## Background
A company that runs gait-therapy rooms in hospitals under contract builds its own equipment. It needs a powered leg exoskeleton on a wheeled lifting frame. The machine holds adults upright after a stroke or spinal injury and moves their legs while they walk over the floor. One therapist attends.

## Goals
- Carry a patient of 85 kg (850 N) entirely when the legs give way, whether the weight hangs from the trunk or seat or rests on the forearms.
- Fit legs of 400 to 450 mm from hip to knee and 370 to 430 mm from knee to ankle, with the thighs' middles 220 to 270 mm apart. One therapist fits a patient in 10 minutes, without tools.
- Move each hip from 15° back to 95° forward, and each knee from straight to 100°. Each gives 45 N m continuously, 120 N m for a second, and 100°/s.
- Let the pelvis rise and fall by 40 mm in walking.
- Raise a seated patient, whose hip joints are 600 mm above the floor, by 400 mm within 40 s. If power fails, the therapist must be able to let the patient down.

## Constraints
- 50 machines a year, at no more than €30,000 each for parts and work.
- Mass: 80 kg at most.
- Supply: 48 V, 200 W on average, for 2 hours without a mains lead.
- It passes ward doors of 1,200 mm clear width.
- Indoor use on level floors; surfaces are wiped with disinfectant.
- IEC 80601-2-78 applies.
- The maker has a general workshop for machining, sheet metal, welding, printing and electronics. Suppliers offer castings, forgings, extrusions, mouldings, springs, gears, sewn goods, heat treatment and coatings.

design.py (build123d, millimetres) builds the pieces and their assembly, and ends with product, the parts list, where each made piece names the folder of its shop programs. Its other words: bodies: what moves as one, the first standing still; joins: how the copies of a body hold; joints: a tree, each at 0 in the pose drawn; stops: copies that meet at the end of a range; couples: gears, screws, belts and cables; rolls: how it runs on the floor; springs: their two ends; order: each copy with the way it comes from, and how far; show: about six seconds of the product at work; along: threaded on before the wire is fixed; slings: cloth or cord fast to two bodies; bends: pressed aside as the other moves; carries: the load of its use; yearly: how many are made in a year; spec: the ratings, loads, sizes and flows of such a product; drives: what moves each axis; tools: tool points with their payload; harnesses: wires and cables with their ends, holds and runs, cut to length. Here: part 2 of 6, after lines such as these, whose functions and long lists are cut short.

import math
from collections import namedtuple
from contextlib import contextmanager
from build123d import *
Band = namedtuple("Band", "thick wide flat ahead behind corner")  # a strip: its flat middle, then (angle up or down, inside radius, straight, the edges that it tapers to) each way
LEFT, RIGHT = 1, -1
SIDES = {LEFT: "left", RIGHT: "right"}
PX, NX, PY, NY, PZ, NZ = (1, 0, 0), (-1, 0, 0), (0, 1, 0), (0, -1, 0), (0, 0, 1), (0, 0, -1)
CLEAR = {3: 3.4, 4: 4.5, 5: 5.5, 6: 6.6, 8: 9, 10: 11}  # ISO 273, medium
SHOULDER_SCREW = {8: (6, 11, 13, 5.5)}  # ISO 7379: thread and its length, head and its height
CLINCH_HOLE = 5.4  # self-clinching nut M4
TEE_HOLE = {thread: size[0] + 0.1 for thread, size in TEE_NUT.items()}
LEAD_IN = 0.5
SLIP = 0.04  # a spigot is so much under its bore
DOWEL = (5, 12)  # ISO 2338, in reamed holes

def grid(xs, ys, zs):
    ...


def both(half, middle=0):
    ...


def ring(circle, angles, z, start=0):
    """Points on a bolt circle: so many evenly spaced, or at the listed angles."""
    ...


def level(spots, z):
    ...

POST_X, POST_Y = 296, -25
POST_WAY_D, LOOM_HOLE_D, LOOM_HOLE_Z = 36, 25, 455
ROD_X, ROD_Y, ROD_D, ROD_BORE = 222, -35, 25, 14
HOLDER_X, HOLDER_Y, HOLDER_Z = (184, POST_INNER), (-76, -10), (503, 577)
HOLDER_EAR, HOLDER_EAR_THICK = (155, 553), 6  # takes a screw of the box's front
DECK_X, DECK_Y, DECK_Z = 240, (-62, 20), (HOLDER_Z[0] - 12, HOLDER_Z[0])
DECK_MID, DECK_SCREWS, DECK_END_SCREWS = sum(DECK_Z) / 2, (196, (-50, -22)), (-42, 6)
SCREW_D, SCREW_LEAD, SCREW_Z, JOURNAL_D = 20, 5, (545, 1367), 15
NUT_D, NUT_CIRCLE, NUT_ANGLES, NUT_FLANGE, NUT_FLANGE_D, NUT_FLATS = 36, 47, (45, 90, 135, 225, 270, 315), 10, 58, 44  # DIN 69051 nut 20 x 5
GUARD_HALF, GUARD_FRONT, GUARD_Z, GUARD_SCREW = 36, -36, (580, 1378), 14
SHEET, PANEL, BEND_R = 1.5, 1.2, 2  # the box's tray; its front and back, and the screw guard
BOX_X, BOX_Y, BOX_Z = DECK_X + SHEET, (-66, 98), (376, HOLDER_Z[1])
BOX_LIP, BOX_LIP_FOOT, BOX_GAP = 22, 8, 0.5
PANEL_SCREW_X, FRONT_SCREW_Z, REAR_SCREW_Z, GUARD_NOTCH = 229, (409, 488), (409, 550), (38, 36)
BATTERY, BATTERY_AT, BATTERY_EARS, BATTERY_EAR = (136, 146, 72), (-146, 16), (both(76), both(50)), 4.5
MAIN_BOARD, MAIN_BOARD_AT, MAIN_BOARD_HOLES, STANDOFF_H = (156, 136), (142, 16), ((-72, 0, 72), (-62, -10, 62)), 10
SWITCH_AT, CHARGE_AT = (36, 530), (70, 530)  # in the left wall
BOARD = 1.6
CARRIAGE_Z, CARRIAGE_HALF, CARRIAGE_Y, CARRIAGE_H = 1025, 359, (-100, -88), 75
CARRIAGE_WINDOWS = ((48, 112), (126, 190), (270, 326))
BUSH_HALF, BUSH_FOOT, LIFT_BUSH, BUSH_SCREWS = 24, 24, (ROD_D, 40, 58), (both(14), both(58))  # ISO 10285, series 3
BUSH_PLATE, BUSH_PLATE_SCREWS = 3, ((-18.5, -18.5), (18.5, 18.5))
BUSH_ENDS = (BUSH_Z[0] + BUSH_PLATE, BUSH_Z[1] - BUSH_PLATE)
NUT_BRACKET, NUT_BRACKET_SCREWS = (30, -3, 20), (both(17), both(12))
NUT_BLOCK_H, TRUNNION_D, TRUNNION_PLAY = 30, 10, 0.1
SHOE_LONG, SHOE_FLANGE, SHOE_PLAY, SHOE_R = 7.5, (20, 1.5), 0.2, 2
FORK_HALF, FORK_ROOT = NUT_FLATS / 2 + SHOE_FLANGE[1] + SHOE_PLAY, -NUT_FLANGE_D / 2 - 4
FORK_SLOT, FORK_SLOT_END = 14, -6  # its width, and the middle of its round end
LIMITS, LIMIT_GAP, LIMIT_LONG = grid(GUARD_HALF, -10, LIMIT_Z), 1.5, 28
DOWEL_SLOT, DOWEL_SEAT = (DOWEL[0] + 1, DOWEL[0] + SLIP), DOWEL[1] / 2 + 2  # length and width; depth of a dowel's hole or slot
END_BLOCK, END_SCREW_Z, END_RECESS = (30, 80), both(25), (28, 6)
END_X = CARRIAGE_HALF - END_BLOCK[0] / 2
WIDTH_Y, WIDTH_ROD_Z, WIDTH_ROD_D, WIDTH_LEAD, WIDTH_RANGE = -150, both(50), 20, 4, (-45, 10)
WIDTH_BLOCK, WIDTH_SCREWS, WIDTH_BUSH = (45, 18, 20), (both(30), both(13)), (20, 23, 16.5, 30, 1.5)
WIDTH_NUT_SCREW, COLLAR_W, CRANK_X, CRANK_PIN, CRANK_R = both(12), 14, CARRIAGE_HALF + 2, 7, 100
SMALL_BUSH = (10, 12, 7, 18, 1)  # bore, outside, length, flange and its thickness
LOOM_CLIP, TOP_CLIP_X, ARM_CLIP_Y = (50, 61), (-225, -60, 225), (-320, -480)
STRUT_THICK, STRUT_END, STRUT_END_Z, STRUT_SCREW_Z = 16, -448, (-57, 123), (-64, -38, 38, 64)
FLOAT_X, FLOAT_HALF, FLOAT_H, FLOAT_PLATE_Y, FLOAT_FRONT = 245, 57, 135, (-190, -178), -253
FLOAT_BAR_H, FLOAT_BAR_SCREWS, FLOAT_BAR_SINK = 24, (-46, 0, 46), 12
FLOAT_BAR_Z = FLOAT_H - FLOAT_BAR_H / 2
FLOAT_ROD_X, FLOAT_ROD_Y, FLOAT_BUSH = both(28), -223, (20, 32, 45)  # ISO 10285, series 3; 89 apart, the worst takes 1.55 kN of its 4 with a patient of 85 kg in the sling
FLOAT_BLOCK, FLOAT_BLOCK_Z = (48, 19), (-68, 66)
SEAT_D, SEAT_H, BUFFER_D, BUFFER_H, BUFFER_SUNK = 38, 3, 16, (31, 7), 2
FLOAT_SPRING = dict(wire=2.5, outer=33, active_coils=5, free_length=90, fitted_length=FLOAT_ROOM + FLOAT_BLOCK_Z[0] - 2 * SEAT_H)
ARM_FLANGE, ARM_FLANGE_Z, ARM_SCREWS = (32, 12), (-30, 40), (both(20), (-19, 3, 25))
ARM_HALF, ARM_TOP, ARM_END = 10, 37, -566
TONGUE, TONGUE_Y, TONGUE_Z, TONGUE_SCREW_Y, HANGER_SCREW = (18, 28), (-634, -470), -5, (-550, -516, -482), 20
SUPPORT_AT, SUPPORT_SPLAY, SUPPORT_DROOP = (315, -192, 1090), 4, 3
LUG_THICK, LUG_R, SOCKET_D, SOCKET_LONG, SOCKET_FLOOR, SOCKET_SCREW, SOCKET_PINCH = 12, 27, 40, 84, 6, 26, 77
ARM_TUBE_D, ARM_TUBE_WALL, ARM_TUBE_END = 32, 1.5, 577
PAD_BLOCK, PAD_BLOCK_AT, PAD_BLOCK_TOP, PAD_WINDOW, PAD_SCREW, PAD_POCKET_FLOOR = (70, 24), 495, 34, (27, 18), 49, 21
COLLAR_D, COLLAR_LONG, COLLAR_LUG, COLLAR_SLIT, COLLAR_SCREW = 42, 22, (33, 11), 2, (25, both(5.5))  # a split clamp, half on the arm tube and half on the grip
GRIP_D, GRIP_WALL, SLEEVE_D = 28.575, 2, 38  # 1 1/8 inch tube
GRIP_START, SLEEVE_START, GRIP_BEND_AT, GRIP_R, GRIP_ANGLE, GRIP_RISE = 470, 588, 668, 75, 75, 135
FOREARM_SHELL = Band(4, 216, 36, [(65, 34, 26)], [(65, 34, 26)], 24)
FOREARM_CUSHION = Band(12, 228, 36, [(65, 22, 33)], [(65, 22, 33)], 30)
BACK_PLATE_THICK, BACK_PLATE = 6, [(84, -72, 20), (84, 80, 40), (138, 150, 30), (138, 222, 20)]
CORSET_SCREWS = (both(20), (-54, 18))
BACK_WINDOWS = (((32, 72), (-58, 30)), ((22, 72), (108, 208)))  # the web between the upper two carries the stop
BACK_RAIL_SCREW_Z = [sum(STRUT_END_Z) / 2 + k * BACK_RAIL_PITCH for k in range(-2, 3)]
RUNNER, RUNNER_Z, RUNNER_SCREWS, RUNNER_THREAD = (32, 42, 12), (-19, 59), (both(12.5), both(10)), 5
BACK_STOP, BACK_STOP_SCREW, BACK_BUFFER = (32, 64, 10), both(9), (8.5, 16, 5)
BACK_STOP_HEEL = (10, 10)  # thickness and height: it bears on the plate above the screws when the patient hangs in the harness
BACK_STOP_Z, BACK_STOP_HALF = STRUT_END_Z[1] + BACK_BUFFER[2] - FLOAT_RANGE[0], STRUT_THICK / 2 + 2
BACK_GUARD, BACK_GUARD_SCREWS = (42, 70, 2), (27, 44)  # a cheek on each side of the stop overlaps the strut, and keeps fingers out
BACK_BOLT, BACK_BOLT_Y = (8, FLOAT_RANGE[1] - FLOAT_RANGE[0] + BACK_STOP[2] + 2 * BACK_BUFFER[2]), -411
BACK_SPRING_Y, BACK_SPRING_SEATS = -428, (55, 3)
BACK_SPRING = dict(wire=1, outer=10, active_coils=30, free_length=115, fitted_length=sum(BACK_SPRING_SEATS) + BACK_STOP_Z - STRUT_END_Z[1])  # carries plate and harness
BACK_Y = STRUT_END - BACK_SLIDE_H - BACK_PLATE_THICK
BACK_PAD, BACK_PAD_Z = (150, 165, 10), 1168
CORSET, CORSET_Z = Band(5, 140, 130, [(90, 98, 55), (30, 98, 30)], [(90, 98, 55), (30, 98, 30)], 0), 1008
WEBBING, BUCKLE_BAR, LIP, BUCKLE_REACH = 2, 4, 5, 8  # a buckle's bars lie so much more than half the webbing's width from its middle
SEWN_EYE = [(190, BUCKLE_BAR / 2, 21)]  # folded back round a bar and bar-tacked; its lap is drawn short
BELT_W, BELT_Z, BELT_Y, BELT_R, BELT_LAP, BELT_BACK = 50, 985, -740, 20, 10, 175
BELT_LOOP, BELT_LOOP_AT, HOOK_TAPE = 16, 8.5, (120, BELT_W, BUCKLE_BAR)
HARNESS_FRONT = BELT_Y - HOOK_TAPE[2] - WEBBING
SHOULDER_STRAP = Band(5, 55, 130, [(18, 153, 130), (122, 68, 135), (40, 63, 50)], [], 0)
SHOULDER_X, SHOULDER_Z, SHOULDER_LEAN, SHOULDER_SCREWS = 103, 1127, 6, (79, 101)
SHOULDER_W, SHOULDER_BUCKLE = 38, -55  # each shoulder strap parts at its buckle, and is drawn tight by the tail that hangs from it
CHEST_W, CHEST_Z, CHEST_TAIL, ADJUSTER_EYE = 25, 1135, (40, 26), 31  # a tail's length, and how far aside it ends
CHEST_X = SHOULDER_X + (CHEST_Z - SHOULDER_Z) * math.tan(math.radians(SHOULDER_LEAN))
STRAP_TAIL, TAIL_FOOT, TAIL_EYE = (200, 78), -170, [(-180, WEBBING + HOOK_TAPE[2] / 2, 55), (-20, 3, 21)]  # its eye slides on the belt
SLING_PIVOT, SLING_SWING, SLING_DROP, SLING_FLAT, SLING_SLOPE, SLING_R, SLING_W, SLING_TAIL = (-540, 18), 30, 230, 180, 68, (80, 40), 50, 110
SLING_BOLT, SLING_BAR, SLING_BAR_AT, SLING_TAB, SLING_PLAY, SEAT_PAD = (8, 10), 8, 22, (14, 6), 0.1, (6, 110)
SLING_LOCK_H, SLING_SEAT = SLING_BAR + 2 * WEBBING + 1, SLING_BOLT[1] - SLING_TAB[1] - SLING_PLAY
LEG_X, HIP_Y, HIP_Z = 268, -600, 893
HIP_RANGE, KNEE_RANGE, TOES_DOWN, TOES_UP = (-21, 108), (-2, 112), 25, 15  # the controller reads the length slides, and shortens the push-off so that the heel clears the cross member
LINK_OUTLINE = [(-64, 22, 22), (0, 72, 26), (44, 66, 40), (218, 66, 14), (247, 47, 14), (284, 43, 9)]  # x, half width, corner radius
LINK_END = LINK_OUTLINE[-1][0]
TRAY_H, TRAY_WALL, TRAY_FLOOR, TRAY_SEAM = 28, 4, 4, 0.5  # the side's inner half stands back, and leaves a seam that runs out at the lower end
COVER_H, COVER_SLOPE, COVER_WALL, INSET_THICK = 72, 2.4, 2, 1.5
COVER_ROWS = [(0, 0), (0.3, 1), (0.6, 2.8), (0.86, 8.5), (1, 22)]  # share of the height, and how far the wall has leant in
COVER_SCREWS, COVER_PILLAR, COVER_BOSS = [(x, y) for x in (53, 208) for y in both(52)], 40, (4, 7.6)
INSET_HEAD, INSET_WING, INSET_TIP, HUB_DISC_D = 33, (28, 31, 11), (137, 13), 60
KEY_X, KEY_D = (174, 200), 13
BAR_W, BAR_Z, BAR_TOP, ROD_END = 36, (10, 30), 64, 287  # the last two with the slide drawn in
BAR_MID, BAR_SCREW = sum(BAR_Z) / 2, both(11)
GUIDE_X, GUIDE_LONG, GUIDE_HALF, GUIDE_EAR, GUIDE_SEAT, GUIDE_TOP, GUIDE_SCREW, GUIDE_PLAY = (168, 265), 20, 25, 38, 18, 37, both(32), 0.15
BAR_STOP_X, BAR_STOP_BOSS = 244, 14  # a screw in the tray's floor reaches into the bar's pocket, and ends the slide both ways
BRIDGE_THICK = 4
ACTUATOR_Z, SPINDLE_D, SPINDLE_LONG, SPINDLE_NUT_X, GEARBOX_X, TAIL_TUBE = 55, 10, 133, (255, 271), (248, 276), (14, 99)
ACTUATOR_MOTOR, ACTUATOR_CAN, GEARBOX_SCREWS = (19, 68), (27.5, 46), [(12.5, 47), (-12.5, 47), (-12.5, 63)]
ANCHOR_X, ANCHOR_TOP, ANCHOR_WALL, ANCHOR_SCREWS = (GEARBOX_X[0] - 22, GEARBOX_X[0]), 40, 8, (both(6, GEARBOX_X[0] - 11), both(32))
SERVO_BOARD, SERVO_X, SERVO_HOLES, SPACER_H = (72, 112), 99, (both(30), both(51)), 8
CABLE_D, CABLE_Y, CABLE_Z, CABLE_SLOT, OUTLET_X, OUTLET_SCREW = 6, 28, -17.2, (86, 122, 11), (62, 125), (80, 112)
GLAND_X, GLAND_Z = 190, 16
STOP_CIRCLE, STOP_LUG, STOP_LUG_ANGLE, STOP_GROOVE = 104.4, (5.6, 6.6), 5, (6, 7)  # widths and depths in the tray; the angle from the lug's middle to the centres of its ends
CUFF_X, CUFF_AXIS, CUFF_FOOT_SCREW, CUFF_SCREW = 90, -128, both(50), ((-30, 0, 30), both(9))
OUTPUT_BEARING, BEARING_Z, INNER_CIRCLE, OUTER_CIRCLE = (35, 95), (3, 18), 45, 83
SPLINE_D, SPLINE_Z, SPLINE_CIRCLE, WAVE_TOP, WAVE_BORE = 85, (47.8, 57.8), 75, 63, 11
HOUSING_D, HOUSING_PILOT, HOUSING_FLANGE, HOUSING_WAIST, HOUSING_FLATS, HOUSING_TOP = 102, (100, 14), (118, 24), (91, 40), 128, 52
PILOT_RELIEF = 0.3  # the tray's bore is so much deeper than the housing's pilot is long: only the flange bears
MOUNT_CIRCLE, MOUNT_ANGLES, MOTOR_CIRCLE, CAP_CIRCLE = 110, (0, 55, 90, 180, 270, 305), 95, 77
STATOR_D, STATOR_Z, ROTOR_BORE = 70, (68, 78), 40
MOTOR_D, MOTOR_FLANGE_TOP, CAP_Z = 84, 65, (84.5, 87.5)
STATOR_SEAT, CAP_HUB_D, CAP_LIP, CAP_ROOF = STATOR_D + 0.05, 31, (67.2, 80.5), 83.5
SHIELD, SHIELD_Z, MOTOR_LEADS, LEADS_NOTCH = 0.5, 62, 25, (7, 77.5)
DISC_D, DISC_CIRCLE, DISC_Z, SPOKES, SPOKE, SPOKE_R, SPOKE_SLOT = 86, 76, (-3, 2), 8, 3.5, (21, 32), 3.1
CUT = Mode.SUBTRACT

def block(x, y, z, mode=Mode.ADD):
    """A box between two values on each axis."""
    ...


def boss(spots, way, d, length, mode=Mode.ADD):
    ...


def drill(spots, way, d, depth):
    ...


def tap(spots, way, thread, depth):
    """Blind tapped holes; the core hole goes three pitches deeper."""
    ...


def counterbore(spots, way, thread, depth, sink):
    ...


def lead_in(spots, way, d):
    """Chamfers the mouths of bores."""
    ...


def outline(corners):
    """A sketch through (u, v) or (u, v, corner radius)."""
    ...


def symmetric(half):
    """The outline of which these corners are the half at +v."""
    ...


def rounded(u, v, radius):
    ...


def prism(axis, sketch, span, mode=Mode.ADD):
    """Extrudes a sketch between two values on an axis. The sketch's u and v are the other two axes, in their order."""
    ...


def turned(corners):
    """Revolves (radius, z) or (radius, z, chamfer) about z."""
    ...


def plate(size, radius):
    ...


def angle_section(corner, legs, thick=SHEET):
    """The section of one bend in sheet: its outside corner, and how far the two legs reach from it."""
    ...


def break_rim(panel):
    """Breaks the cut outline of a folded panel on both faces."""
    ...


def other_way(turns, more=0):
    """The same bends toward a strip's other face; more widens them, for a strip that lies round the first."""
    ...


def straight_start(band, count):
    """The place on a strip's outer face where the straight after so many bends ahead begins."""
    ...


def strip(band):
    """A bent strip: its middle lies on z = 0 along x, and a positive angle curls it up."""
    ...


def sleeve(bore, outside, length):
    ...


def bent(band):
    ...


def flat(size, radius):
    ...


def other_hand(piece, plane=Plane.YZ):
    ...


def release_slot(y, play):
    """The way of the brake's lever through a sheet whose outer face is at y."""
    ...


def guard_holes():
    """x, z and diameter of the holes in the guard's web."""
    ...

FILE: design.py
def make_screw_guard(brushed=True):
    back = DECK_Y[1] + PANEL
    with BuildPart() as guard:
        for side in SIDES:
            prism("z", angle_section((side * GUARD_HALF, back), (-side * GUARD_HALF, GUARD_FRONT - back), PANEL), GUARD_Z)
        block(both(GUARD_SCREW + 8), (DECK_Y[1], back), (DECK_Z[0], GUARD_Z[0]))
        if brushed:
            break_rim(guard)
        release_slot(back, 1)
        for x, z, d in guard_holes():
            drill([(x, back, z)], NY, d, PANEL)
        drill(LIMITS, NX, 8.2, PANEL)
    return guard.part


def box_floor_holes():
    """x and y of the battery's and the board's clinch fasteners, and their holes."""
    return ([(BATTERY_AT[0] + x, BATTERY_AT[1] + y, CLINCH_HOLE) for x, y, _ in grid(*BATTERY_EARS, 0)]
            + [(MAIN_BOARD_AT[0] + x, MAIN_BOARD_AT[1] + y, 4.2) for x, y, _ in grid(*MAIN_BOARD_HOLES, 0)])


def box_wall_holes(side):
    """y, z and diameter."""
    return [(y, DECK_MID, CLEAR[5]) for y in DECK_END_SCREWS] + ([(POST_Y, LOOM_HOLE_Z, LOOM_HOLE_D), (*SWITCH_AT, 22.3), (*CHARGE_AT, 16.2)] if side == LEFT else [])


BOX_WALL_TOPS = (HOLDER_Z[0] - BOX_GAP, BOX_Z[1] - SHEET - BEND_R)  # under the rod holders, and behind them
BOX_WALL_STEP = HOLDER_Y[1] + BOX_GAP


def make_box_tray(brushed=True):
    corner, low = SHEET + BEND_R, BOX_Z[0] + BOX_LIP_FOOT
    front, back = BOX_Y[0] + corner + SHEET, BOX_Y[1] - corner - SHEET
    with BuildPart() as tray:
        block(both(BOX_X - corner - SHEET), BOX_Y, (BOX_Z[0], BOX_Z[0] + SHEET))
        for side in SIDES:
            x = side * BOX_X
            prism("y", angle_section((x, BOX_Z[0]), (-x, BOX_LIP_FOOT)), (front, back))
            for y, top in zip(BOX_Y, BOX_WALL_TOPS):
                prism("z", angle_section((x, y), (-side * BOX_LIP, BOX_WALL_STEP - y)), (low, top))
        if brushed:
            break_rim(tray)
        for side in SIDES:
            for y, heights, way in zip(BOX_Y, (FRONT_SCREW_Z, REAR_SCREW_Z), (PY, NY)):
                drill(grid(side * PANEL_SCREW_X, y, heights), way, CLINCH_HOLE, SHEET)
            for y, z, d in box_wall_holes(side):
                drill([(side * BOX_X, y, z)], (-side, 0, 0), d, SHEET)
        for x, y, d in box_floor_holes():
            drill([(x, y, BOX_Z[0])], PZ, d, SHEET)
    return tray.part


def make_box_front(brushed=True):
    face = BOX_Y[0] - PANEL
    with BuildPart() as panel:
        prism("x", angle_section((face, BOX_Z[1]), (POST_Y - face, BOX_Z[0] - BOX_Z[1]), PANEL), both(BOX_X))
        for side in SIDES:
            block((side * (HOLDER_X[0] - BOX_GAP), side * BOX_X), (face, POST_Y), (BOX_WALL_TOPS[0], BOX_Z[1]), CUT)
        drill([(0, POST_Y, BOX_Z[1])], NZ, SCREW_D + 6, PANEL)
        if brushed:
            break_rim(panel)
        drill(grid(both(PANEL_SCREW_X), face, FRONT_SCREW_Z) + grid(both(HOLDER_EAR[0]), face, HOLDER_EAR[1]), PY, CLEAR[4], PANEL)
    return panel.part


def make_box_back(brushed=True):
    face = BOX_Y[1] + PANEL
    with BuildPart() as panel:
        prism("x", angle_section((face, BOX_Z[1]), (POST_Y + BOX_GAP - face, BOX_Z[0] - BOX_Z[1]), PANEL), both(BOX_X))
        for side in SIDES:
            block((side * (HOLDER_X[0] - BOX_GAP), side * BOX_X), (POST_Y, BOX_WALL_STEP), BOX_Z, CUT)
        block(both(GUARD_NOTCH[0]), (POST_Y, GUARD_NOTCH[1]), BOX_Z, CUT)
        if brushed:
            break_rim(panel)
        drill(grid(both(PANEL_SCREW_X), face, REAR_SCREW_Z), NY, CLEAR[4], PANEL)
        release_slot(face, 0)
    return panel.part


def make_main_board():
    with BuildPart() as board:
        plate((*MAIN_BOARD, BOARD), 3)
        drill(grid(*MAIN_BOARD_HOLES, 0), PZ, 3.2, BOARD)
    return board.part


# ---- Carriage

def carriage_dowels(y):
    """Two locate each bush block, and two the nut bracket."""
    return grid(both(ROD_X), y, BUSH_SCREWS[1]) + grid(NUT_BRACKET_SCREWS[0], y, 0)


def make_carriage_plate():
    front, thick = CARRIAGE_Y[0], CARRIAGE_Y[1] - CARRIAGE_Y[0]
    with BuildPart() as part:
        prism("y", rounded(both(CARRIAGE_HALF), both(CARRIAGE_H), 5), CARRIAGE_Y)
        drill(grid([middle + x for middle in both(ROD_X) for x in BUSH_SCREWS[0]], front, BUSH_SCREWS[1]), PY, CLEAR[8], thick)
        drill(grid(0, front, STRUT_SCREW_Z), PY, CLEAR[8], thick)
        drill(grid(NUT_BRACKET_SCREWS[0], front, NUT_BRACKET_SCREWS[1]), PY, CLEAR[6], thick)
        drill(carriage_dowels(front), PY, DOWEL[0], thick)
        drill(grid(both(END_X), front, END_SCREW_Z), PY, 8, thick)
        for side in SIDES:
            for span in CARRIAGE_WINDOWS:
                prism("y", rounded([side * x for x in span], both(CARRIAGE_H - 27), 14), CARRIAGE_Y, CUT)
        drill([(LOOM_CLIP[0], front, LOOM_CLIP[1])], PY, 4, thick)
        tap(grid(TOP_CLIP_X, front + thick / 2, CARRIAGE_H), NZ, 4, 10)
    return part.part


def make_bush_block():
    """Its origin lies on the rod's axis. It stands on the carriage plate with two feet."""
    front, (low, high), (lower, upper) = CARRIAGE_Y[1] - ROD_Y, BUSH_ENDS, (both(BUSH_FOOT / 2, z) for z in BUSH_SCREWS[1])
    with BuildPart() as part:
        prism("x", outline([(BUSH_HALF, low), (BUSH_HALF, high), (-BUSH_HALF, high), (-BUSH_HALF, upper[1], 12), (front, upper[1]), (front, upper[0]),
                            (-BUSH_HALF, upper[0], 12), (-BUSH_HALF, lower[1], 12), (front, lower[1]), (front, low)]), both(BUSH_HALF))
        drill([(0, 0, high)], NZ, LIFT_BUSH[1] - 3, high - low)
        prism("x", rounded(both(14), (low + LIFT_BUSH[2] + 7, high - LIFT_BUSH[2] - 7), 11), both(BUSH_HALF), CUT)  # lightening
        for z, way in zip(BUSH_ENDS, (PZ, NZ)):
            drill([(0, 0, z)], way, *LIFT_BUSH[1:])
            lead_in([(0, 0, z)], way, LIFT_BUSH[1])
            tap(level(BUSH_PLATE_SCREWS, z), way, 4, 7)
        tap(grid(BUSH_SCREWS[0], front, BUSH_SCREWS[1]), PY, 8, 16)
        drill(grid(0, front, BUSH_SCREWS[1]), PY, DOWEL[0], DOWEL_SEAT)
    return part.part


def make_bush_plate():
    with BuildPart() as part:
        plate((2 * BUSH_HALF, 2 * BUSH_HALF, BUSH_PLATE), 4)
        Hole(ROD_D / 2 + 1)
        drill(level(BUSH_PLATE_SCREWS, 0), PZ, CLEAR[4], BUSH_PLATE)
    return part.part


def make_nut_bracket():
    """A fork; its origin lies on the screw's axis. One dowel locates it in a reamed hole, and the other clocks it in a slot."""
    (half, back, high), front, (locating, clocking) = NUT_BRACKET, CARRIAGE_Y[1] - POST_Y, NUT_BRACKET_SCREWS[0]
    tip = back - POST_Y
    arm = [(half, front), (half, tip), (FORK_HALF, tip, 2), (FORK_HALF, FORK_ROOT, 8.5)]
    with BuildSketch() as slot:
        with Locations((clocking, 0)):
            SlotOverall(*DOWEL_SLOT)
    with BuildPart() as bracket:
        prism("z", outline(arm + [(-x, *rest) for x, *rest in arm[::-1]]), both(high))
        drill([(half, FORK_SLOT_END, 0)], NX, FORK_SLOT, 2 * half)
        block(both(half), (FORK_SLOT_END, tip), both(FORK_SLOT / 2), CUT)
        prism("z", rounded(both(10), (front + 7, FORK_ROOT - 7), 7), both(high), CUT)  # lightening
        drill([(locating, front, 0)], PY, DOWEL[0], DOWEL_SEAT)
        prism("y", slot.sketch, (front, front + DOWEL_SEAT), CUT)
        tap(grid(NUT_BRACKET_SCREWS[0], front, NUT_BRACKET_SCREWS[1]), PY, 6, 15)
    return bracket.part


def make_nut_block():
    """It has the outline of the nut's flange, and a trunnion on each flat, level with the nut's middle."""
    half, high = NUT_FLATS / 2, NUT_BLOCK_H / 2
    with BuildPart() as part:
        Cylinder(NUT_FLANGE_D / 2, NUT_BLOCK_H)
        block(both(half), both(NUT_FLANGE_D), both(high), Mode.INTERSECT)
        for side in SIDES:
            boss([(side * half, 0, 0)], (side, 0, 0), TRUNNION_D - TRUNNION_PLAY, SHOE_LONG)
        Hole(NUT_D / 2)
        lead_in([(0, 0, -high)], PZ, NUT_D)
        tap(ring(NUT_CIRCLE, NUT_ANGLES, -high), PZ, 6, 13)
    return part.part


def make_nut_shoe():
    """Its flange lies between block and fork, and takes the screw's torque."""
    (flange, thick), square = SHOE_FLANGE, FORK_SLOT - SHOE_PLAY
    with BuildPart() as shoe:
        plate((flange, flange, thick), SHOE_R)
        plate((square, square, SHOE_LONG), SHOE_R)
        Hole(TRUNNION_D / 2)
        lead_in([(0, 0, 0)], PZ, TRUNNION_D)
    return shoe.part


def make_end_block():
    """Its origin lies on the width screw's axis; +x is outboard."""
    half, back = END_BLOCK[0] / 2, CARRIAGE_Y[0] - WIDTH_Y
    front = back - END_BLOCK[1]
    with BuildPart() as part:
        prism("x", outline([(back, -CARRIAGE_H), (back, CARRIAGE_H), (front, CARRIAGE_H, 10), (front, -CARRIAGE_H, 10)]), both(half))
        drill(grid(half, 0, WIDTH_ROD_Z), NX, WIDTH_ROD_D, 2 * half)
        lead_in(grid(-half, 0, WIDTH_ROD_Z), PX, WIDTH_ROD_D)
        drill([(half, 0, 0)], NX, SMALL_BUSH[1], 2 * half)
        drill(grid(half, 0, (0, *WIDTH_ROD_Z)), NX, *END_RECESS)
        counterbore(grid(0, front, END_SCREW_Z), PY, 8, END_BLOCK[1], 21)
        drill(grid(0, front, WIDTH_ROD_Z), PY, 8, -front)
        for z in (0, *WIDTH_ROD_Z):  # lightening
            prism("x", rounded((18, back - 4), both(16, z), 7), (-half, half - 4), CUT)
    return part.part

def make_back_strut():
    root, knee, high, (low, top) = CARRIAGE_Y[0], WIDTH_Y - 25, CARRIAGE_H - 3, STRUT_END_Z
    with BuildPart() as strut:
        prism("x", outline([(root, -high), (root, high), (knee, high, 30), (-350, 62, 30), (BACK_BOLT_Y + 10, top, 6), (STRUT_END, top), (STRUT_END, low), (knee, -high, 30)]), both(STRUT_THICK / 2))
        for middle, half in ((-212, 54), (-302, 49), (-392, 45)):
            prism("x", rounded(both(39, middle), both(half), 16), both(STRUT_THICK / 2), CUT)
        drill(grid(STRUT_THICK / 2, WIDTH_Y, WIDTH_ROD_Z), NX, WIDTH_ROD_D, STRUT_THICK)
        lead_in(grid(STRUT_THICK / 2, WIDTH_Y, WIDTH_ROD_Z), NX, WIDTH_ROD_D)
        drill([(STRUT_THICK / 2, WIDTH_Y, 0)], NX, 18, STRUT_THICK)
        tap(grid(0, root, STRUT_SCREW_Z), NY, 8, 21)
        tap(grid(0, STRUT_END, BACK_RAIL_SCREW_Z), PY, 3, 8)
        tap([(0, BACK_BOLT_Y, top)], NZ, 6, 13)
        drill([(0, BACK_SPRING_Y, top)], NZ, BACK_SPRING["outer"] + 0.5, BACK_SPRING_SEATS[0])
    return strut.part


def make_width_block():
    """Its origin lies on the rod's axis."""
    (half, back, high), front = WIDTH_BLOCK, FLOAT_PLATE_Y[1] - WIDTH_Y
    with BuildPart() as part:
        block(both(half), (front, back), both(high))
        prism("z", rounded(both(half - 22), (front + 6, 2 * back), 9), both(high), CUT)  # lightening
        drill([(half, 0, 0)], NX, WIDTH_BUSH[1], 2 * half)
        tap(grid(WIDTH_SCREWS[0], front, WIDTH_SCREWS[1]), PY, 6, 12)
    return part.part


def width_screws(rod_z, y):
    return grid(WIDTH_SCREWS[0], y, [rod_z + z for z in WIDTH_SCREWS[1]])


def make_float_plate():
    front, thick = FLOAT_PLATE_Y[0], FLOAT_PLATE_Y[1] - FLOAT_PLATE_Y[0]
    with BuildPart() as part:
        prism("y", rounded(both(FLOAT_HALF), both(FLOAT_H), 6), FLOAT_PLATE_Y)
        drill([p for z in WIDTH_ROD_Z for p in width_screws(z, front)] + grid(WIDTH_NUT_SCREW, front, 0), PY, CLEAR[6], thick)
        drill(grid(FLOAT_BAR_SCREWS, front, both(FLOAT_BAR_Z)), PY, 6, thick)
        for end in (-1, 1):  # lightening
            prism("y", rounded(both(FLOAT_HALF - 20), both(16, end * 94), 8), FLOAT_PLATE_Y, CUT)
            prism("y", rounded(both(10, end * 33), both(25), 8), FLOAT_PLATE_Y, CUT)
            prism("y", rounded(both(20), both(19, end * WIDTH_ROD_Z[1]), 8), FLOAT_PLATE_Y, CUT)
    return part.part


def make_float_bar():
    """As the lower one lies; its origin is midway between the rods."""
    front, back, half = FLOAT_FRONT - FLOAT_ROD_Y, FLOAT_PLATE_Y[0] - FLOAT_ROD_Y, FLOAT_BAR_H / 2
    with BuildPart() as bar:
        prism("y", rounded(both(FLOAT_HALF), both(half), 6), (front, back))
        drill(grid(FLOAT_ROD_X, 0, half), NZ, FLOAT_BUSH[0], FLOAT_BAR_H)
        lead_in(grid(FLOAT_ROD_X, 0, half), NZ, FLOAT_BUSH[0])
        drill([(0, 0, half)], NZ, BUFFER_D + 0.2, BUFFER_SUNK)
        for x in both(FLOAT_BAR_SCREWS[-1] / 2):  # lightening
            prism("y", rounded(both(16, x), both(half - 3), 7), (back - 19, back), CUT)
        counterbore(grid(FLOAT_BAR_SCREWS, front, 0), PY, 6, back - front, FLOAT_BAR_SINK)
        drill(grid(FLOAT_ROD_X, front, 0), PY, 5, -front)
    return bar.part


def make_float_block():
    (half, back), (low, high), front = FLOAT_BLOCK, FLOAT_BLOCK_Z, FLOAT_FRONT - FLOAT_ROD_Y
    with BuildPart() as part:
        block(both(half), (front, back), FLOAT_BLOCK_Z)
        prism("y", rounded(both(9), (low + 8, high - 8), 7), (front + 10, back), CUT)  # lightening
        drill(grid(FLOAT_ROD_X, 0, high), NZ, FLOAT_BUSH[1] - 3, high - low)
        for z, way in zip(FLOAT_BLOCK_Z, (PZ, NZ)):
            drill(grid(FLOAT_ROD_X, 0, z), way, *FLOAT_BUSH[1:])
            lead_in(grid(FLOAT_ROD_X, 0, z), way, FLOAT_BUSH[1])
        for side, x in zip((RIGHT, LEFT), FLOAT_ROD_X):
            drill([(x, 0, (low + high) / 2)], (side, 0, 0), 6, half)  # for greasing the bushes
        tap(grid(ARM_SCREWS[0], front, ARM_SCREWS[1]), PY, 6, 9.6)
    return part.part


def make_spring_seat():
    return sleeve(FLOAT_BUSH[0] + 1, SEAT_D, SEAT_H)


def coil(spring):
    return sleeve(spring["outer"] - 2 * spring["wire"], spring["outer"], spring["fitted_length"])


def make_float_spring():
    return coil(FLOAT_SPRING)


def make_hip_arm():
    """Its origin lies on its flange's seat."""
    (half, thick), end = ARM_FLANGE, ARM_END - FLOAT_FRONT
    with BuildPart() as arm:
        block(both(half), (-thick, 0), ARM_FLANGE_Z)
        prism("x", outline([(0, ARM_FLANGE_Z[0]), (0, ARM_FLANGE_Z[1]), (-thick, ARM_FLANGE_Z[1]), (-40, ARM_TOP, 20), (end, ARM_TOP, 16), (end, TONGUE_Z - TONGUE[1] / 2, 4), (-thick, ARM_FLANGE_Z[0])]), both(ARM_HALF))
        for side in SIDES:
            prism("x", outline([(-34, -19, 9), (-34, ARM_TOP - 16, 9), (end + 98, ARM_TOP - 16, 9), (end + 98, -13, 9)]), (side * 2.5, side * ARM_HALF), CUT)
        drill(grid(ARM_SCREWS[0], 0, ARM_SCREWS[1]), NY, CLEAR[6], thick)
        drill(grid(ARM_HALF, [y - FLOAT_FRONT for y in TONGUE_SCREW_Y], TONGUE_Z), NX, 8, 2 * ARM_HALF)
        drill([(ARM_HALF, SLING_PIVOT[0] - FLOAT_FRONT, SLING_PIVOT[1])], NX, SHOULDER_SCREW[SLING_BOLT[0]][0], 2 * ARM_HALF)
        for side in SIDES:  # a seat for the sling bolt's shoulder in either face
            drill([(side * ARM_HALF, SLING_PIVOT[0] - FLOAT_FRONT, SLING_PIVOT[1])], (-side, 0, 0), SLING_BOLT[0], SLING_SEAT)
        tap(grid(0, [y - FLOAT_FRONT for y in ARM_CLIP_Y], ARM_TOP), NZ, 4, 9)
    return arm.part


def make_hip_tongue():
    """Its origin lies over the hip axis; +x is outboard."""
    half = TONGUE[0] / 2
    with BuildPart() as tongue:
        block(both(half), [y - HIP_Y for y in TONGUE_Y], both(TONGUE[1] / 2 - SLIP))
        counterbore(grid(half, [y - HIP_Y for y in TONGUE_SCREW_Y], 0), NX, 8, TONGUE[0], 8)
        counterbore(grid(-half, both(HANGER_SCREW), 0), PX, 6, TONGUE[0], 6)
    return tongue.part


# ---- Arm supports

def make_arm_lug_left():
    x, z, rod_z = SUPPORT_AT[0] - FLOAT_X, SUPPORT_AT[2] - CARRIAGE_Z, WIDTH_ROD_Z[1]
    with BuildPart() as lug:
        prism("y", outline([(-39, rod_z - 22, 8), (18, rod_z - 22, 20), (40, rod_z - 38, 8), (x - 10, rod_z - 38, 8), (x + LUG_R, z - 7, 18), (x + LUG_R, z + LUG_R, LUG_R - 1),
                            (x - 16, z + LUG_R, 20), (14, rod_z + 22, 20), (-39, rod_z + 22, 8)]), both(LUG_THICK / 2))
        prism("y", rounded((-21, 12), both(14, rod_z), 7), both(LUG_THICK / 2), CUT)  # lightening
        drill([(x, LUG_THICK / 2, z)], NY, SOCKET_D + 2, LUG_THICK)  # the socket is welded in askew
        counterbore(width_screws(rod_z, -LUG_THICK / 2), PY, 6, LUG_THICK, 3.5)
    return lug.part


def make_arm_lug_right():
    return other_hand(make_arm_lug_left())


def make_arm_socket():
    r, bore = SOCKET_D / 2, ARM_TUBE_D / 2 + 0.1
    with BuildPart() as socket:
        turned([(11, 0), (r, 0, 1), (r, SOCKET_LONG - 14), (r + 3, SOCKET_LONG - 14, 1), (r + 3, SOCKET_LONG, 1), (bore, SOCKET_LONG, LEAD_IN), (bore, SOCKET_FLOOR), (11, SOCKET_FLOOR)])
        drill([(0, r, SOCKET_SCREW)], NY, 6, SOCKET_D)
        drill([(0, 0, SOCKET_PINCH)], PX, 6, SOCKET_D)  # a screw under the collar takes up the tube's play
    return socket.part


def make_arm_tube():
    with BuildPart() as tube:
        boss([(SOCKET_FLOOR, 0, 0)], PX, ARM_TUBE_D, ARM_TUBE_END - SOCKET_FLOOR)
        drill([(0, 0, 0)], PX, ARM_TUBE_D - 2 * ARM_TUBE_WALL, ARM_TUBE_END)
        drill([(SOCKET_SCREW, ARM_TUBE_D / 2, 0)], NY, 6.2, ARM_TUBE_D)
        drill([(PAD_BLOCK_AT - PAD_SCREW, 0, 0)], NZ, 6.2, ARM_TUBE_D)  # the pad block's rear screw pegs it
    return tube.part


def make_pad_block():
    long, half = PAD_BLOCK
    with BuildPart() as part:
        prism("y", outline([(-long, -half, 10), (-PAD_WINDOW[0], -half, 4), (-PAD_WINDOW[0], PAD_WINDOW[1], 12), (PAD_WINDOW[0], PAD_WINDOW[1], 12), (PAD_WINDOW[0], -half, 4),
                            (long, -half, 4), (long, PAD_BLOCK_TOP, 3), (-long, PAD_BLOCK_TOP, 3)]), both(half))
        drill([(-long, 0, 0)], PX, ARM_TUBE_D + 0.2, 2 * long)
        prism("z", rounded(both(PAD_SCREW - 7), both(half - 4), 7), (PAD_POCKET_FLOOR, PAD_BLOCK_TOP), CUT)  # lightening
        tap(grid(both(PAD_SCREW), 0, PAD_BLOCK_TOP), NZ, 5, 10)
        drill(grid(both(PAD_SCREW), 0, -half), PZ, 6, half)
        for side in SIDES:
            drill(grid(both(PAD_SCREW), 0, 0), (0, side, 0), 4, half)
    return part.part


def make_grip_collar(slit=True):
    """The arm tube ends at z = 0, and x runs down. It is bored before it is slit."""
    (reach, cheek), half, (x, (rear, front)) = COLLAR_LUG, COLLAR_LONG / 2, COLLAR_SCREW
    with BuildSketch() as shape:
        Circle(COLLAR_D / 2)
        add(rounded((0, reach), both(cheek), 2))
        fillet([v for v in shape.vertices() if abs(abs(v.Y) - cheek) < 0.01 and v.X < COLLAR_D / 2], 2.2)
    with BuildPart() as collar:
        prism("z", shape.sketch, both(half))
        drill([(0, 0, -half)], PZ, ARM_TUBE_D, half)
        drill([(0, 0, 0)], PZ, round(GRIP_D, 1), half)
        if slit:
            block((0, reach), both(COLLAR_SLIT / 2), both(half), CUT)
        for z, side, size in ((rear, LEFT, 5), (front, RIGHT, 6)):
            drill([(x, 0, z)], (0, side, 0), CLEAR[size], cheek)
            drill([(x, 0, z)], (0, -side, 0), size, cheek)
    return collar.part


GRIP_TIP = Pos(GRIP_BEND_AT, 0, GRIP_R) * Rot(0, -GRIP_ANGLE, 0) * Pos(GRIP_RISE, 0, -GRIP_R) * Rot(0, 90, 0)


def grip(start, bore, outside):
    with BuildPart() as part:
        with BuildLine(Plane.XZ) as path:
            Line((start, 0), (GRIP_BEND_AT, 0))
            bend = JernArc((GRIP_BEND_AT, 0), (1, 0), GRIP_R, GRIP_ANGLE)
            Line(bend @ 1, bend @ 1 + (bend % 1) * GRIP_RISE)
        with BuildSketch(Plane.YZ.offset(start)):
            Circle(outside / 2)
            Circle(bore / 2, mode=CUT)
        sweep(path=path.wire())
    return part.part


def make_grip_tube():
    return grip(GRIP_START, GRIP_D - 2 * GRIP_WALL, GRIP_D)


def make_grip_cap():
    plug = GRIP_D / 2 - GRIP_WALL - 0.05
    with BuildPart() as cap:
        turned([(0, -12), (plug, -12, 1), (plug, 0), (SLEEVE_D / 2 - 1, 0), (SLEEVE_D / 2 - 1, 6, 2), (0, 6)])
    return cap.part


def make_forearm_shell():
    with BuildPart() as shell:
        strip(FOREARM_SHELL)
        drill(grid(0, both(PAD_SCREW), 0), PZ, CLEAR[5], FOREARM_SHELL.thick)
    return shell.part


def make_forearm_cushion():
    return bent(FOREARM_CUSHION)


# ---- Torso harness

def shoulder_screws():
    """x and height over the carriage's middle."""
    lean = math.radians(SHOULDER_LEAN)
    return [(side * (SHOULDER_X + along * math.sin(lean)), SHOULDER_Z - CARRIAGE_Z + along * math.cos(lean)) for side in SIDES for along in SHOULDER_SCREWS]


def runner_screws(z):
    return grid(RUNNER_SCREWS[0], [middle + along for middle in RUNNER_Z for along in RUNNER_SCREWS[1]], z)


def make_back_plate():
    with BuildPart() as part:
        prism("z", outline(BACK_PLATE + [(-x, y, r) for x, y, r in BACK_PLATE[::-1]]), (0, BACK_PLATE_THICK))
        drill(runner_screws(0), PZ, CLEAR[3], BACK_PLATE_THICK)
        drill(grid(BACK_STOP_SCREW, BACK_STOP_Z + BACK_STOP[2] / 2, 0), PZ, CLEAR[5], BACK_PLATE_THICK)
        drill(level(shoulder_screws(), 0) + grid(*CORSET_SCREWS, 0), PZ, TEE_HOLE[6], BACK_PLATE_THICK)
        for side in SIDES:
            for x, y in BACK_WINDOWS:
                prism("z", rounded([side * v for v in x], y, 12), (0, BACK_PLATE_THICK), CUT)
    return part.part


def make_back_stop():
    """It runs on the bolt between two buffers."""
    (wide, long, thick), front = BACK_STOP, BACK_Y + BACK_PLATE_THICK
    half = [(wide / 2, 0), (wide / 2, 19, 2), (BACK_STOP_HALF, 19, 3), (BACK_STOP_HALF, long, 2)]
    with BuildPart() as part:
        prism("z", outline(half + [(-x, *rest) for x, *rest in half[::-1]]), (0, thick))
        block(both(wide / 2), (0, BACK_STOP_HEEL[0]), (thick, thick + BACK_STOP_HEEL[1]))
        drill(grid(BACK_STOP_HALF, BACK_GUARD_SCREWS, thick / 2), NX, 3, 2 * BACK_STOP_HALF)
        drill([(0, BACK_BOLT_Y - front, 0)], PZ, CLEAR[BACK_BOLT[0]], thick)
        drill([(0, BACK_SPRING_Y - front, 0)], PZ, BACK_SPRING["outer"] + 0.5, BACK_SPRING_SEATS[1])
        tap(grid(BACK_STOP_SCREW, 0, thick / 2), PY, 5, 15.5)
    return part.part


def make_back_guard():
    """Its x and y are the stop's y and z."""
    (long, high, thick), (_, end, top) = BACK_GUARD, BACK_STOP
    with BuildPart() as guard:
        prism("z", rounded((end - long, end), (top - high, top), 4), both(thick / 2))
        drill(grid(BACK_GUARD_SCREWS, top / 2, thick / 2), NZ, CLEAR[3], thick)
    return guard.part


def make_back_spring():
    return coil(BACK_SPRING)


def make_back_pad():
    return flat(BACK_PAD, 25)


def make_corset():
    with BuildPart() as corset:
        strip(CORSET)
        drill(grid(CORSET_SCREWS[0], [CARRIAGE_Z + z - CORSET_Z for z in CORSET_SCREWS[1]], 0), PZ, TEE_HOLE[6], CORSET.thick)
    return corset.part


def threaded(bar, tail, *edges):
    """A strap's end in a ladder lock: round the bar, and back under the lip, which nips it."""
    return [(205, bar / 2, lip_reach(bar) - WEBBING), (-25, 3, LIP), (-2, 30, tail, *edges)]


def lip_reach(bar):
    return 2.25 * bar


def belt_band():
    """Ahead it lies on the corset's left wing; behind it turns in the loop."""
    (angle, radius, _), wing = CORSET.ahead[1], straight_start(CORSET, 2).position
    slope, front = math.radians(90 - angle), BACK_Y - BELT_Y - WEBBING
    corner = BELT_R * math.tan(slope / 2)
    half, side = wing.X - (front - wing.Z) / math.tan(slope) - corner, (front - wing.Z) / math.sin(slope) - corner
    return Band(WEBBING, BELT_W, 2 * half, [(90 - angle, BELT_R, side), (angle, radius + CORSET.thick, BELT_LAP)],
                [(90 - angle, BELT_R, BELT_LOOP_AT), (-180, BUCKLE_BAR / 2, BELT_LOOP_AT), (angle - 90, BELT_R + WEBBING + BUCKLE_BAR, BELT_BACK)], 3)


def belt_tab_band():
    angle, radius, _ = CORSET.ahead[1]
    return Band(WEBBING, BELT_W, belt_band().ahead[0][2] - BELT_LOOP_AT - BELT_LOOP, SEWN_EYE, [(-angle, radius + CORSET.thick, BELT_LAP)], 3)


def make_belt():
    return bent(belt_band())


def make_belt_tab():
    return bent(belt_tab_band())


def make_shoulder_strap():
    with BuildPart() as strap:
        strip(SHOULDER_STRAP)
        drill(grid(SHOULDER_SCREWS, 0, BACK_Y - HARNESS_FRONT - SHOULDER_STRAP.thick - 1), PZ, TEE_HOLE[6], 2 * SHOULDER_STRAP.thick)
    return strap.part


SHOULDER_BARS, CHEST_BAR = both(SHOULDER_W / 2 + BUCKLE_REACH, SHOULDER_BUCKLE), CHEST_W / 2 + BUCKLE_REACH
SHOULDER_WEBBING = Band(WEBBING, SHOULDER_W, SHOULDER_STRAP.flat / 2 - SHOULDER_BARS[1], other_way(SHOULDER_STRAP.ahead[:2], SHOULDER_STRAP.thick), SEWN_EYE, 3)
CHEST_TAB = Band(WEBBING, CHEST_W, CHEST_X - ADJUSTER_EYE - CHEST_BAR, SEWN_EYE, other_way(SEWN_EYE), 3)
CHEST_STRAP = CHEST_TAB._replace(ahead=threaded(BUCKLE_BAR, CHEST_TAIL[0], *both(CHEST_W / 2, CHEST_TAIL[1])))


def make_shoulder_webbing():
    return bent(SHOULDER_WEBBING)


def make_chest_strap():
    return bent(CHEST_STRAP)


def make_chest_tab():
    return bent(CHEST_TAB)


def tail_band(side):
    turns = threaded(BUCKLE_BAR, STRAP_TAIL[0], *both(SHOULDER_W / 2, -side * STRAP_TAIL[1]))  # loose tails are cut to the slant at which they hang
    return Band(WEBBING, SHOULDER_W, SHOULDER_BARS[0] - TAIL_FOOT, turns, TAIL_EYE, 3)


def make_strap_tail_left():
    return bent(tail_band(LEFT))


def make_strap_tail_right():
    return bent(tail_band(RIGHT))


def sling_band():
    """It rises from the seat to the ladder locks, and its tails hang on the outside."""
    (seat, bend), slope = (radius + WEBBING for radius in SLING_R), math.radians(SLING_SLOPE)
    side = (FLOAT_X - ARM_HALF - SLING_LOCK_H + WEBBING - SLING_FLAT / 2 - seat * math.sin(slope) - bend * (1 - math.sin(slope))) / math.cos(slope)
    end = SLING_DROP - SLING_BAR_AT - seat * (1 - math.cos(slope)) - side * math.sin(slope) - bend * math.cos(slope)
    turns = [(SLING_SLOPE, SLING_R[0], side), (90 - SLING_SLOPE, SLING_R[1], end), *other_way(threaded(SLING_BAR, SLING_TAIL))]
    return Band(WEBBING, SLING_W, SLING_FLAT, turns, turns, 3)


def seat_pad_band():
    turns = [(SLING_SLOPE, SLING_R[0] - SEAT_PAD[0], 40, *both(SLING_W / 2))]
    return Band(*SEAT_PAD, SLING_FLAT, turns, turns, 12)


def make_seat_sling():
    return bent(sling_band())


def make_seat_pad():
    return bent(seat_pad_band())


# ---- Leg links: thigh and shank share all of these, but for the trays' stop grooves

def link_corners(lean, wall=0):
    """Half the teardrop outline, with its sides moved in by lean and wall; the lower end leans less."""
    corners = LINK_OUTLINE + [(x, -y, r) for x, y, r in LINK_OUTLINE[::-1]]
    moved, inset = [], lean + wall
    for before, at, after in zip(corners[-1:] + corners, LINK_OUTLINE, corners[1:]):
        a, b = (Vector(q[1] - p[1], p[0] - q[0]).normalized() for p, q in ((before, at), (at, after)))
        point = Vector(at[:2]) + (a + b) * (inset / (1 + a.dot(b)))
        moved.append((LINK_END - wall - lean / 2 if at[0] == LINK_END else point.X, point.Y, at[2] * (1 - inset / 100)))
    return moved


def link_outline(lean, wall=0):
    return symmetric(link_corners(lean, wall))


def cover_plane(share, less=0):
    return Pos(0, 0, TRAY_H + share * (COVER_H - less)) * Rot(0, share * COVER_SLOPE, 0)


def inset_outline(more):
    (wing_x, wing_y, wing_r), (tip_x, tip_r) = INSET_WING, INSET_TIP
    circles = [(0, 0, INSET_HEAD + more), (wing_x, -wing_y, wing_r + more), (tip_x, 0, tip_r + more), (wing_x, wing_y, wing_r + more)]
    touches = []
    for (x0, y0, r0), (x1, y1, r1) in zip(circles, circles[1:] + circles[:1]):
        normal = math.atan2(y1 - y0, x1 - x0) - math.acos((r0 - r1) / math.hypot(x1 - x0, y1 - y0))
        touches.append([(x + r * math.cos(normal), y + r * math.sin(normal)) for x, y, r in ((x0, y0, r0), (x1, y1, r1))])
    with BuildSketch() as sketch:
        with BuildLine():
            for (start, end), (onward, _) in zip(touches, touches[1:] + touches[:1]):
                side = Line(start, end)
                TangentArc(end, onward, tangent=side % 1)
        make_face()
    return sketch.sketch


def cover_form(wall, roof, rim=0):
    """The cover's shape, made smaller by these thicknesses; rim is the share of its height at which it starts."""
    with BuildPart() as form:
        loft([cover_plane(share or rim, roof) * link_outline(lean, wall) for share, lean in COVER_ROWS])
    return form.part


def cover_notch():
    """The way out for the slide bar and the actuator's rod."""
    half = [(BAR_W / 2 + 1.5, BAR_MID), (BAR_W / 2 + 1, BAR_Z[1] + 1), (9, BAR_Z[1] + 1), (7, ACTUATOR_Z + 7, 6)]
    with BuildPart() as notch:
        prism("x", outline(half + [(-y, *rest) for y, *rest in half[::-1]]), both(8, LINK_END))
    return notch.part


def cover_boss():
    (bore, outside), high = (d / 2 for d in COVER_BOSS), COVER_H - COVER_PILLAR
    with BuildPart() as part:
        turned([(bore, 0), (outside, 0), (outside + 0.6, high), (bore - 0.3, high)])
    return part.part


def make_link_cover():
    roof, boss_form = COVER_WALL + INSET_THICK, cover_boss()
    with BuildPart() as room:
        add(cover_form(COVER_WALL, COVER_WALL, -0.02))
        extrude(cover_plane(1) * Pos(0, 0, -roof) * inset_outline(COVER_WALL), roof, dir=PZ, mode=CUT)  # the wall steps down under the inset
        with Locations(*level(COVER_SCREWS, TRAY_H + COVER_PILLAR)):
            add(boss_form, mode=CUT)
    with BuildPart() as cover:
        add(cover_form(0, 0))
        add(room.part, mode=CUT)
        add(cover_notch(), mode=CUT)
        extrude(cover_plane(1) * Pos(0, 0, -INSET_THICK) * inset_outline(0.3), roof, dir=PZ, mode=CUT)
        drill([(cover_plane(1) * Pos(x, 0, 1)).position for x in KEY_X], NZ, KEY_D + 1, 2 * roof)
    return cover.part


def make_cover_inset():
    with BuildPart() as inset:
        prism("z", inset_outline(0), (0, INSET_THICK))
        Hole(HUB_DISC_D / 2 + 0.3)
    return inset.part


def make_hub_disc():
    return sleeve(0, HUB_DISC_D, 3)


def stop_arc(swing, wide):
    """What the stop lug sweeps between these angles, at this width."""
    reach = STOP_LUG_ANGLE - math.degrees((wide - STOP_LUG[0]) / STOP_CIRCLE)
    with BuildSketch() as arc:
        SlotArc(Edge.make_circle(STOP_CIRCLE / 2, start_angle=180 + swing[0] - reach, end_angle=180 + swing[1] + reach), wide)
    return arc.sketch

def link_tray(swing):
    """A left one, whose groove gives its joint this swing; +y is the rear."""
    wall, pilot, pilot_z = LINK_OUTLINE[3][1], HOUSING_PILOT[0], HOUSING_PILOT[1] - PILOT_RELIEF
    board_holes = grid([SERVO_X + x for x in SERVO_HOLES[0]], SERVO_HOLES[1], TRAY_H)
    crown, cheek, _, _, _, (end, end_half, _) = link_corners(TRAY_WALL)
    side, ledge, seat, tool = wall - TRAY_WALL, SERVO_HOLES[1][1] - 6, GUIDE_HALF + 0.05, 4.5
    upper, lower, lug = board_holes[0][0], board_holes[-1][0], COVER_SCREWS[-1][0] - 6
    pad = lambda span, y: [(span[0], side, tool), (span[0], y, 4), (span[1], y, 4), (span[1], side, tool)]
    board_pads = [(upper + 6, ledge, 4), (upper + 6, side, tool), *pad(both(6, lower), ledge)]
    shoulder = [(lug, side, tool), (lug, 47, 4), (lug + 28, 47, 10), (lug + 40, end_half + 1, 3)]
    room = symmetric([crown, cheek, (44, side, tool), (44, ledge, 4), *board_pads, *shoulder, (end, end_half, 6)])
    well = symmetric([(BAR_TOP - 2, ledge, tool), *board_pads, *pad(both(GUIDE_LONG / 2, GUIDE_X[0]), seat), *shoulder[:2], (ANCHOR_X[0] - 2, 47, tool), (ANCHOR_X[0] - 2, seat, 4), (end, seat, tool)])
    with BuildPart() as tray:
        prism("z", link_outline(2 * TRAY_SEAM, -TRAY_SEAM), (0, TRAY_H / 2))
        prism("z", link_outline(0), (TRAY_H / 2, TRAY_H))
        prism("z", outline([(GLAND_X - 26, wall - 1), (GLAND_X - 10, wall), (GLAND_X + 10, wall), (GLAND_X + 26, wall - 1)]), (0, TRAY_H / 2))  # a flat for the gland
        prism("z", room, (BEARING_Z[1], TRAY_H), CUT)
        prism("z", well, (TRAY_FLOOR, BEARING_Z[1]), CUT)
        block((LINK_END - 2 * TRAY_WALL, LINK_END), both(BAR_W / 2 + 1), (BAR_Z[0] - 1, TRAY_H), CUT)
        drill([(0, 0, pilot_z)], PZ, pilot, BEARING_Z[1] - pilot_z)
        drill([(0, 0, BEARING_Z[0] - 0.7)], PZ, OUTPUT_BEARING[1] + 0.4, pilot_z)
        drill([(0, 0, 0)], PZ, DISC_D + 2, TRAY_FLOOR)
        tap(ring(MOUNT_CIRCLE, MOUNT_ANGLES, BEARING_Z[1]), NZ, 4, 7.1)
        prism("z", stop_arc(swing, STOP_GROOVE[0]), (0, STOP_GROOVE[1]), CUT)
        boss([(BAR_STOP_X, 0, 0)], PZ, BAR_STOP_BOSS, BAR_Z[0] - 1)
        drill([(BAR_STOP_X, 0, 0)], PZ, 6, BAR_Z[0])
        tap(grid(*ANCHOR_SCREWS, GUIDE_SEAT), NZ, 4, 9.5)
        tap(grid(GUIDE_X, GUIDE_SCREW, GUIDE_SEAT), NZ, 5, 13.4)
        tap(board_holes, NZ, 3, 8)
        counterbore(level(COVER_SCREWS, 0), PZ, 3, TRAY_H, 14)
        drill(grid(CUFF_X, CUFF_FOOT_SCREW, 0), PZ, CLEAR[5], TRAY_FLOOR)
        drill(grid(OUTLET_SCREW, 0, 0), PZ, 3, TRAY_FLOOR)
        for y in both(CABLE_Y):
            prism("z", rounded(CABLE_SLOT[:2], both(CABLE_SLOT[2] / 2, y), 5), (0, TRAY_FLOOR), CUT)
        drill([(GLAND_X, wall, GLAND_Z)], NY, 12, TRAY_WALL)  # M12 x 1.5 gland
    return tray.part


def make_link_tray_left():
    return link_tray(HIP_RANGE)


def make_link_tray_right():
    return other_hand(make_link_tray_left(), Plane.XZ)


def make_shank_tray_left():
    return link_tray([-angle for angle in KNEE_RANGE[::-1]])


def make_shank_tray_right():
    return other_hand(make_shank_tray_left(), Plane.XZ)


def make_slide_guide():
    half, (low, high) = BAR_W / 2 + GUIDE_PLAY / 2, both((BAR_Z[1] - BAR_Z[0] + GUIDE_PLAY) / 2, BAR_MID)
    with BuildPart() as guide:
        block(both(GUIDE_LONG / 2), both(GUIDE_HALF), (TRAY_FLOOR, GUIDE_SEAT))
        block(both(GUIDE_LONG / 2), both(GUIDE_EAR), (GUIDE_SEAT, GUIDE_TOP))
        block(both(GUIDE_LONG / 2), both(half), (low, high), CUT)
        drill(grid(GUIDE_LONG / 2, both(half - 1.5), (low + 1.5, high - 1.5)), NX, 6.6, GUIDE_LONG)  # corner reliefs
        drill(grid(0, GUIDE_SCREW, GUIDE_TOP), NZ, CLEAR[5], GUIDE_TOP)
    return guide.part


def make_guide_bridge():
    with BuildPart() as bridge:
        plate((GUIDE_LONG, 2 * GUIDE_EAR, BRIDGE_THICK), 3)
        drill(grid(0, GUIDE_SCREW, 0), PZ, CLEAR[5], BRIDGE_THICK)
    return bridge.part


def make_actuator_anchor():
    """It stands on the tray astride the bar. Its wall takes the gearbox's face, and centres it by the tube."""
    face, crown, wall = ANCHOR_X[1], BAR_Z[1] + 2, ANCHOR_X[1] - ANCHOR_WALL
    half = [(GUIDE_EAR, ANCHOR_TOP, 2), (GUIDE_EAR, GUIDE_SEAT), (GUIDE_HALF, GUIDE_SEAT), (GUIDE_HALF, crown, 6)]
    upright = [(-19, ANCHOR_TOP, 4), (-19, ACTUATOR_Z + 14, 5), (1.5, ACTUATOR_Z + 14, 3), (11, ACTUATOR_Z - 1, 10), (18, ACTUATOR_Z - 3, 2), (18, ANCHOR_TOP, 4)]
    with BuildPart() as anchor:
        prism("x", outline(half + [(-y, *rest) for y, *rest in half[::-1]] + upright), ANCHOR_X)
        block((ANCHOR_X[0], wall), both(GUIDE_EAR), (ANCHOR_TOP, 2 * ACTUATOR_Z), CUT)
        drill([(face, 0, ACTUATOR_Z)], NX, TAIL_TUBE[0], ANCHOR_WALL)
        lead_in([(face, 0, ACTUATOR_Z)], NX, TAIL_TUBE[0])
        drill([(face, *spot) for spot in GEARBOX_SCREWS], NX, CLEAR[4], ANCHOR_WALL)
        drill(grid(*ANCHOR_SCREWS, ANCHOR_TOP), NZ, CLEAR[4], ANCHOR_TOP - GUIDE_SEAT)
    return anchor.part


def make_cable_outlet():
    (nose, tail), deep, half = OUTLET_X, CABLE_Z - 6, CABLE_Y + 8
    with BuildPart() as outlet:
        block((nose + 8, tail), both(CABLE_Y), (-3, 0))
        for y in both(CABLE_Y):
            prism("y", outline([(nose, 0), (nose, deep, 2), (nose + 34, deep, 30), (tail, -5, 4), (tail, 0)]), both(half - CABLE_Y, y))
            prism("y", outline([(nose + 8, 0), (nose + 8, deep + 2.2), (nose + 33, deep + 2.2, 28), (tail - 2.5, -3.6), (tail - 2.5, 0)]), both(CABLE_SLOT[2] / 2, y), CUT)
        drill(grid(nose, both(CABLE_Y), CABLE_Z), PX, CABLE_D, 8)
        drill(grid(OUTLET_SCREW, 0, 0), NZ, CLEAR[3], 3)
    return outlet.part


def make_servo_board():
    with BuildPart() as board:
        plate((*SERVO_BOARD, BOARD), 3)
        drill(grid(*SERVO_HOLES, 0), PZ, 3.2, BOARD)
    return board.part


# ---- Joint drive

def make_gear_housing():
    (pilot, foot), (flange, flange_top), seat = HOUSING_PILOT, HOUSING_FLANGE, BEARING_Z[1]
    pilot, bearing, spline = (pilot - SLIP) / 2, OUTPUT_BEARING[1] / 2, SPLINE_D / 2
    with BuildPart() as housing:
        turned([(bearing, foot, LEAD_IN), (pilot, foot, LEAD_IN), (pilot, seat), (flange / 2, seat), (flange / 2, flange_top, LEAD_IN),
                (HOUSING_WAIST[0] / 2, flange_top), (HOUSING_WAIST[0] / 2, HOUSING_WAIST[1]), (HOUSING_D / 2, HOUSING_WAIST[1]), (HOUSING_D / 2, HOUSING_TOP, LEAD_IN),
                (spline + 1.9, HOUSING_TOP), (spline + 1.9, HOUSING_TOP - 1.2), (spline, HOUSING_TOP - 1.2, 0.3),  # groove for an O-ring 85 x 1.5
                (spline, SPLINE_Z[0]), (33, SPLINE_Z[0]), (33, seat + 1), (36.5, seat + 1), (36.5, seat), (bearing, seat)])
        with PolarLocations(HOUSING_D / 2 + 10.5, 2, HOUSING_FLATS, 2 * (360 - 2 * HOUSING_FLATS)):
            Box(20, flange, 2 * flange_top, mode=CUT)
        drill(ring(MOUNT_CIRCLE, MOUNT_ANGLES, flange_top), NZ, CLEAR[4], flange_top - seat)
        tap(ring(OUTER_CIRCLE, 8, seat, 22.5), PZ, 4, 11)
        tap(ring(SPLINE_CIRCLE, 12, SPLINE_Z[0]), NZ, 4, 8)
        tap(ring(MOTOR_CIRCLE, 4, HOUSING_TOP), NZ, 3, 8.5)
    return housing.part


def leads_notch(top):
    """The way out for the motor's three leads."""
    with Locations(Rot(0, 0, MOTOR_LEADS)):
        block((ROTOR_BORE / 2, MOTOR_D), both(LEADS_NOTCH[0] / 2), (LEADS_NOTCH[1], top), CUT)


def make_motor_housing():
    spline, stator, roof = SPLINE_D / 2, STATOR_SEAT / 2, SHIELD_Z + SHIELD
    with BuildPart() as housing:
        turned([(spline, HOUSING_TOP, 0.3), (HOUSING_D / 2, HOUSING_TOP, LEAD_IN), (HOUSING_D / 2, MOTOR_FLANGE_TOP, LEAD_IN), (MOTOR_D / 2, MOTOR_FLANGE_TOP), (MOTOR_D / 2, CAP_Z[0], 0.3),
                (stator, CAP_Z[0], LEAD_IN), (stator, STATOR_Z[0]), (34, STATOR_Z[0]), (34, roof), (spline, roof)])
        drill(ring(MOTOR_CIRCLE, 4, MOTOR_FLANGE_TOP), NZ, CLEAR[3], MOTOR_FLANGE_TOP - HOUSING_TOP)
        tap(ring(CAP_CIRCLE, 4, CAP_Z[0], 45), NZ, 3, 7)
        leads_notch(CAP_Z[0])
    return housing.part
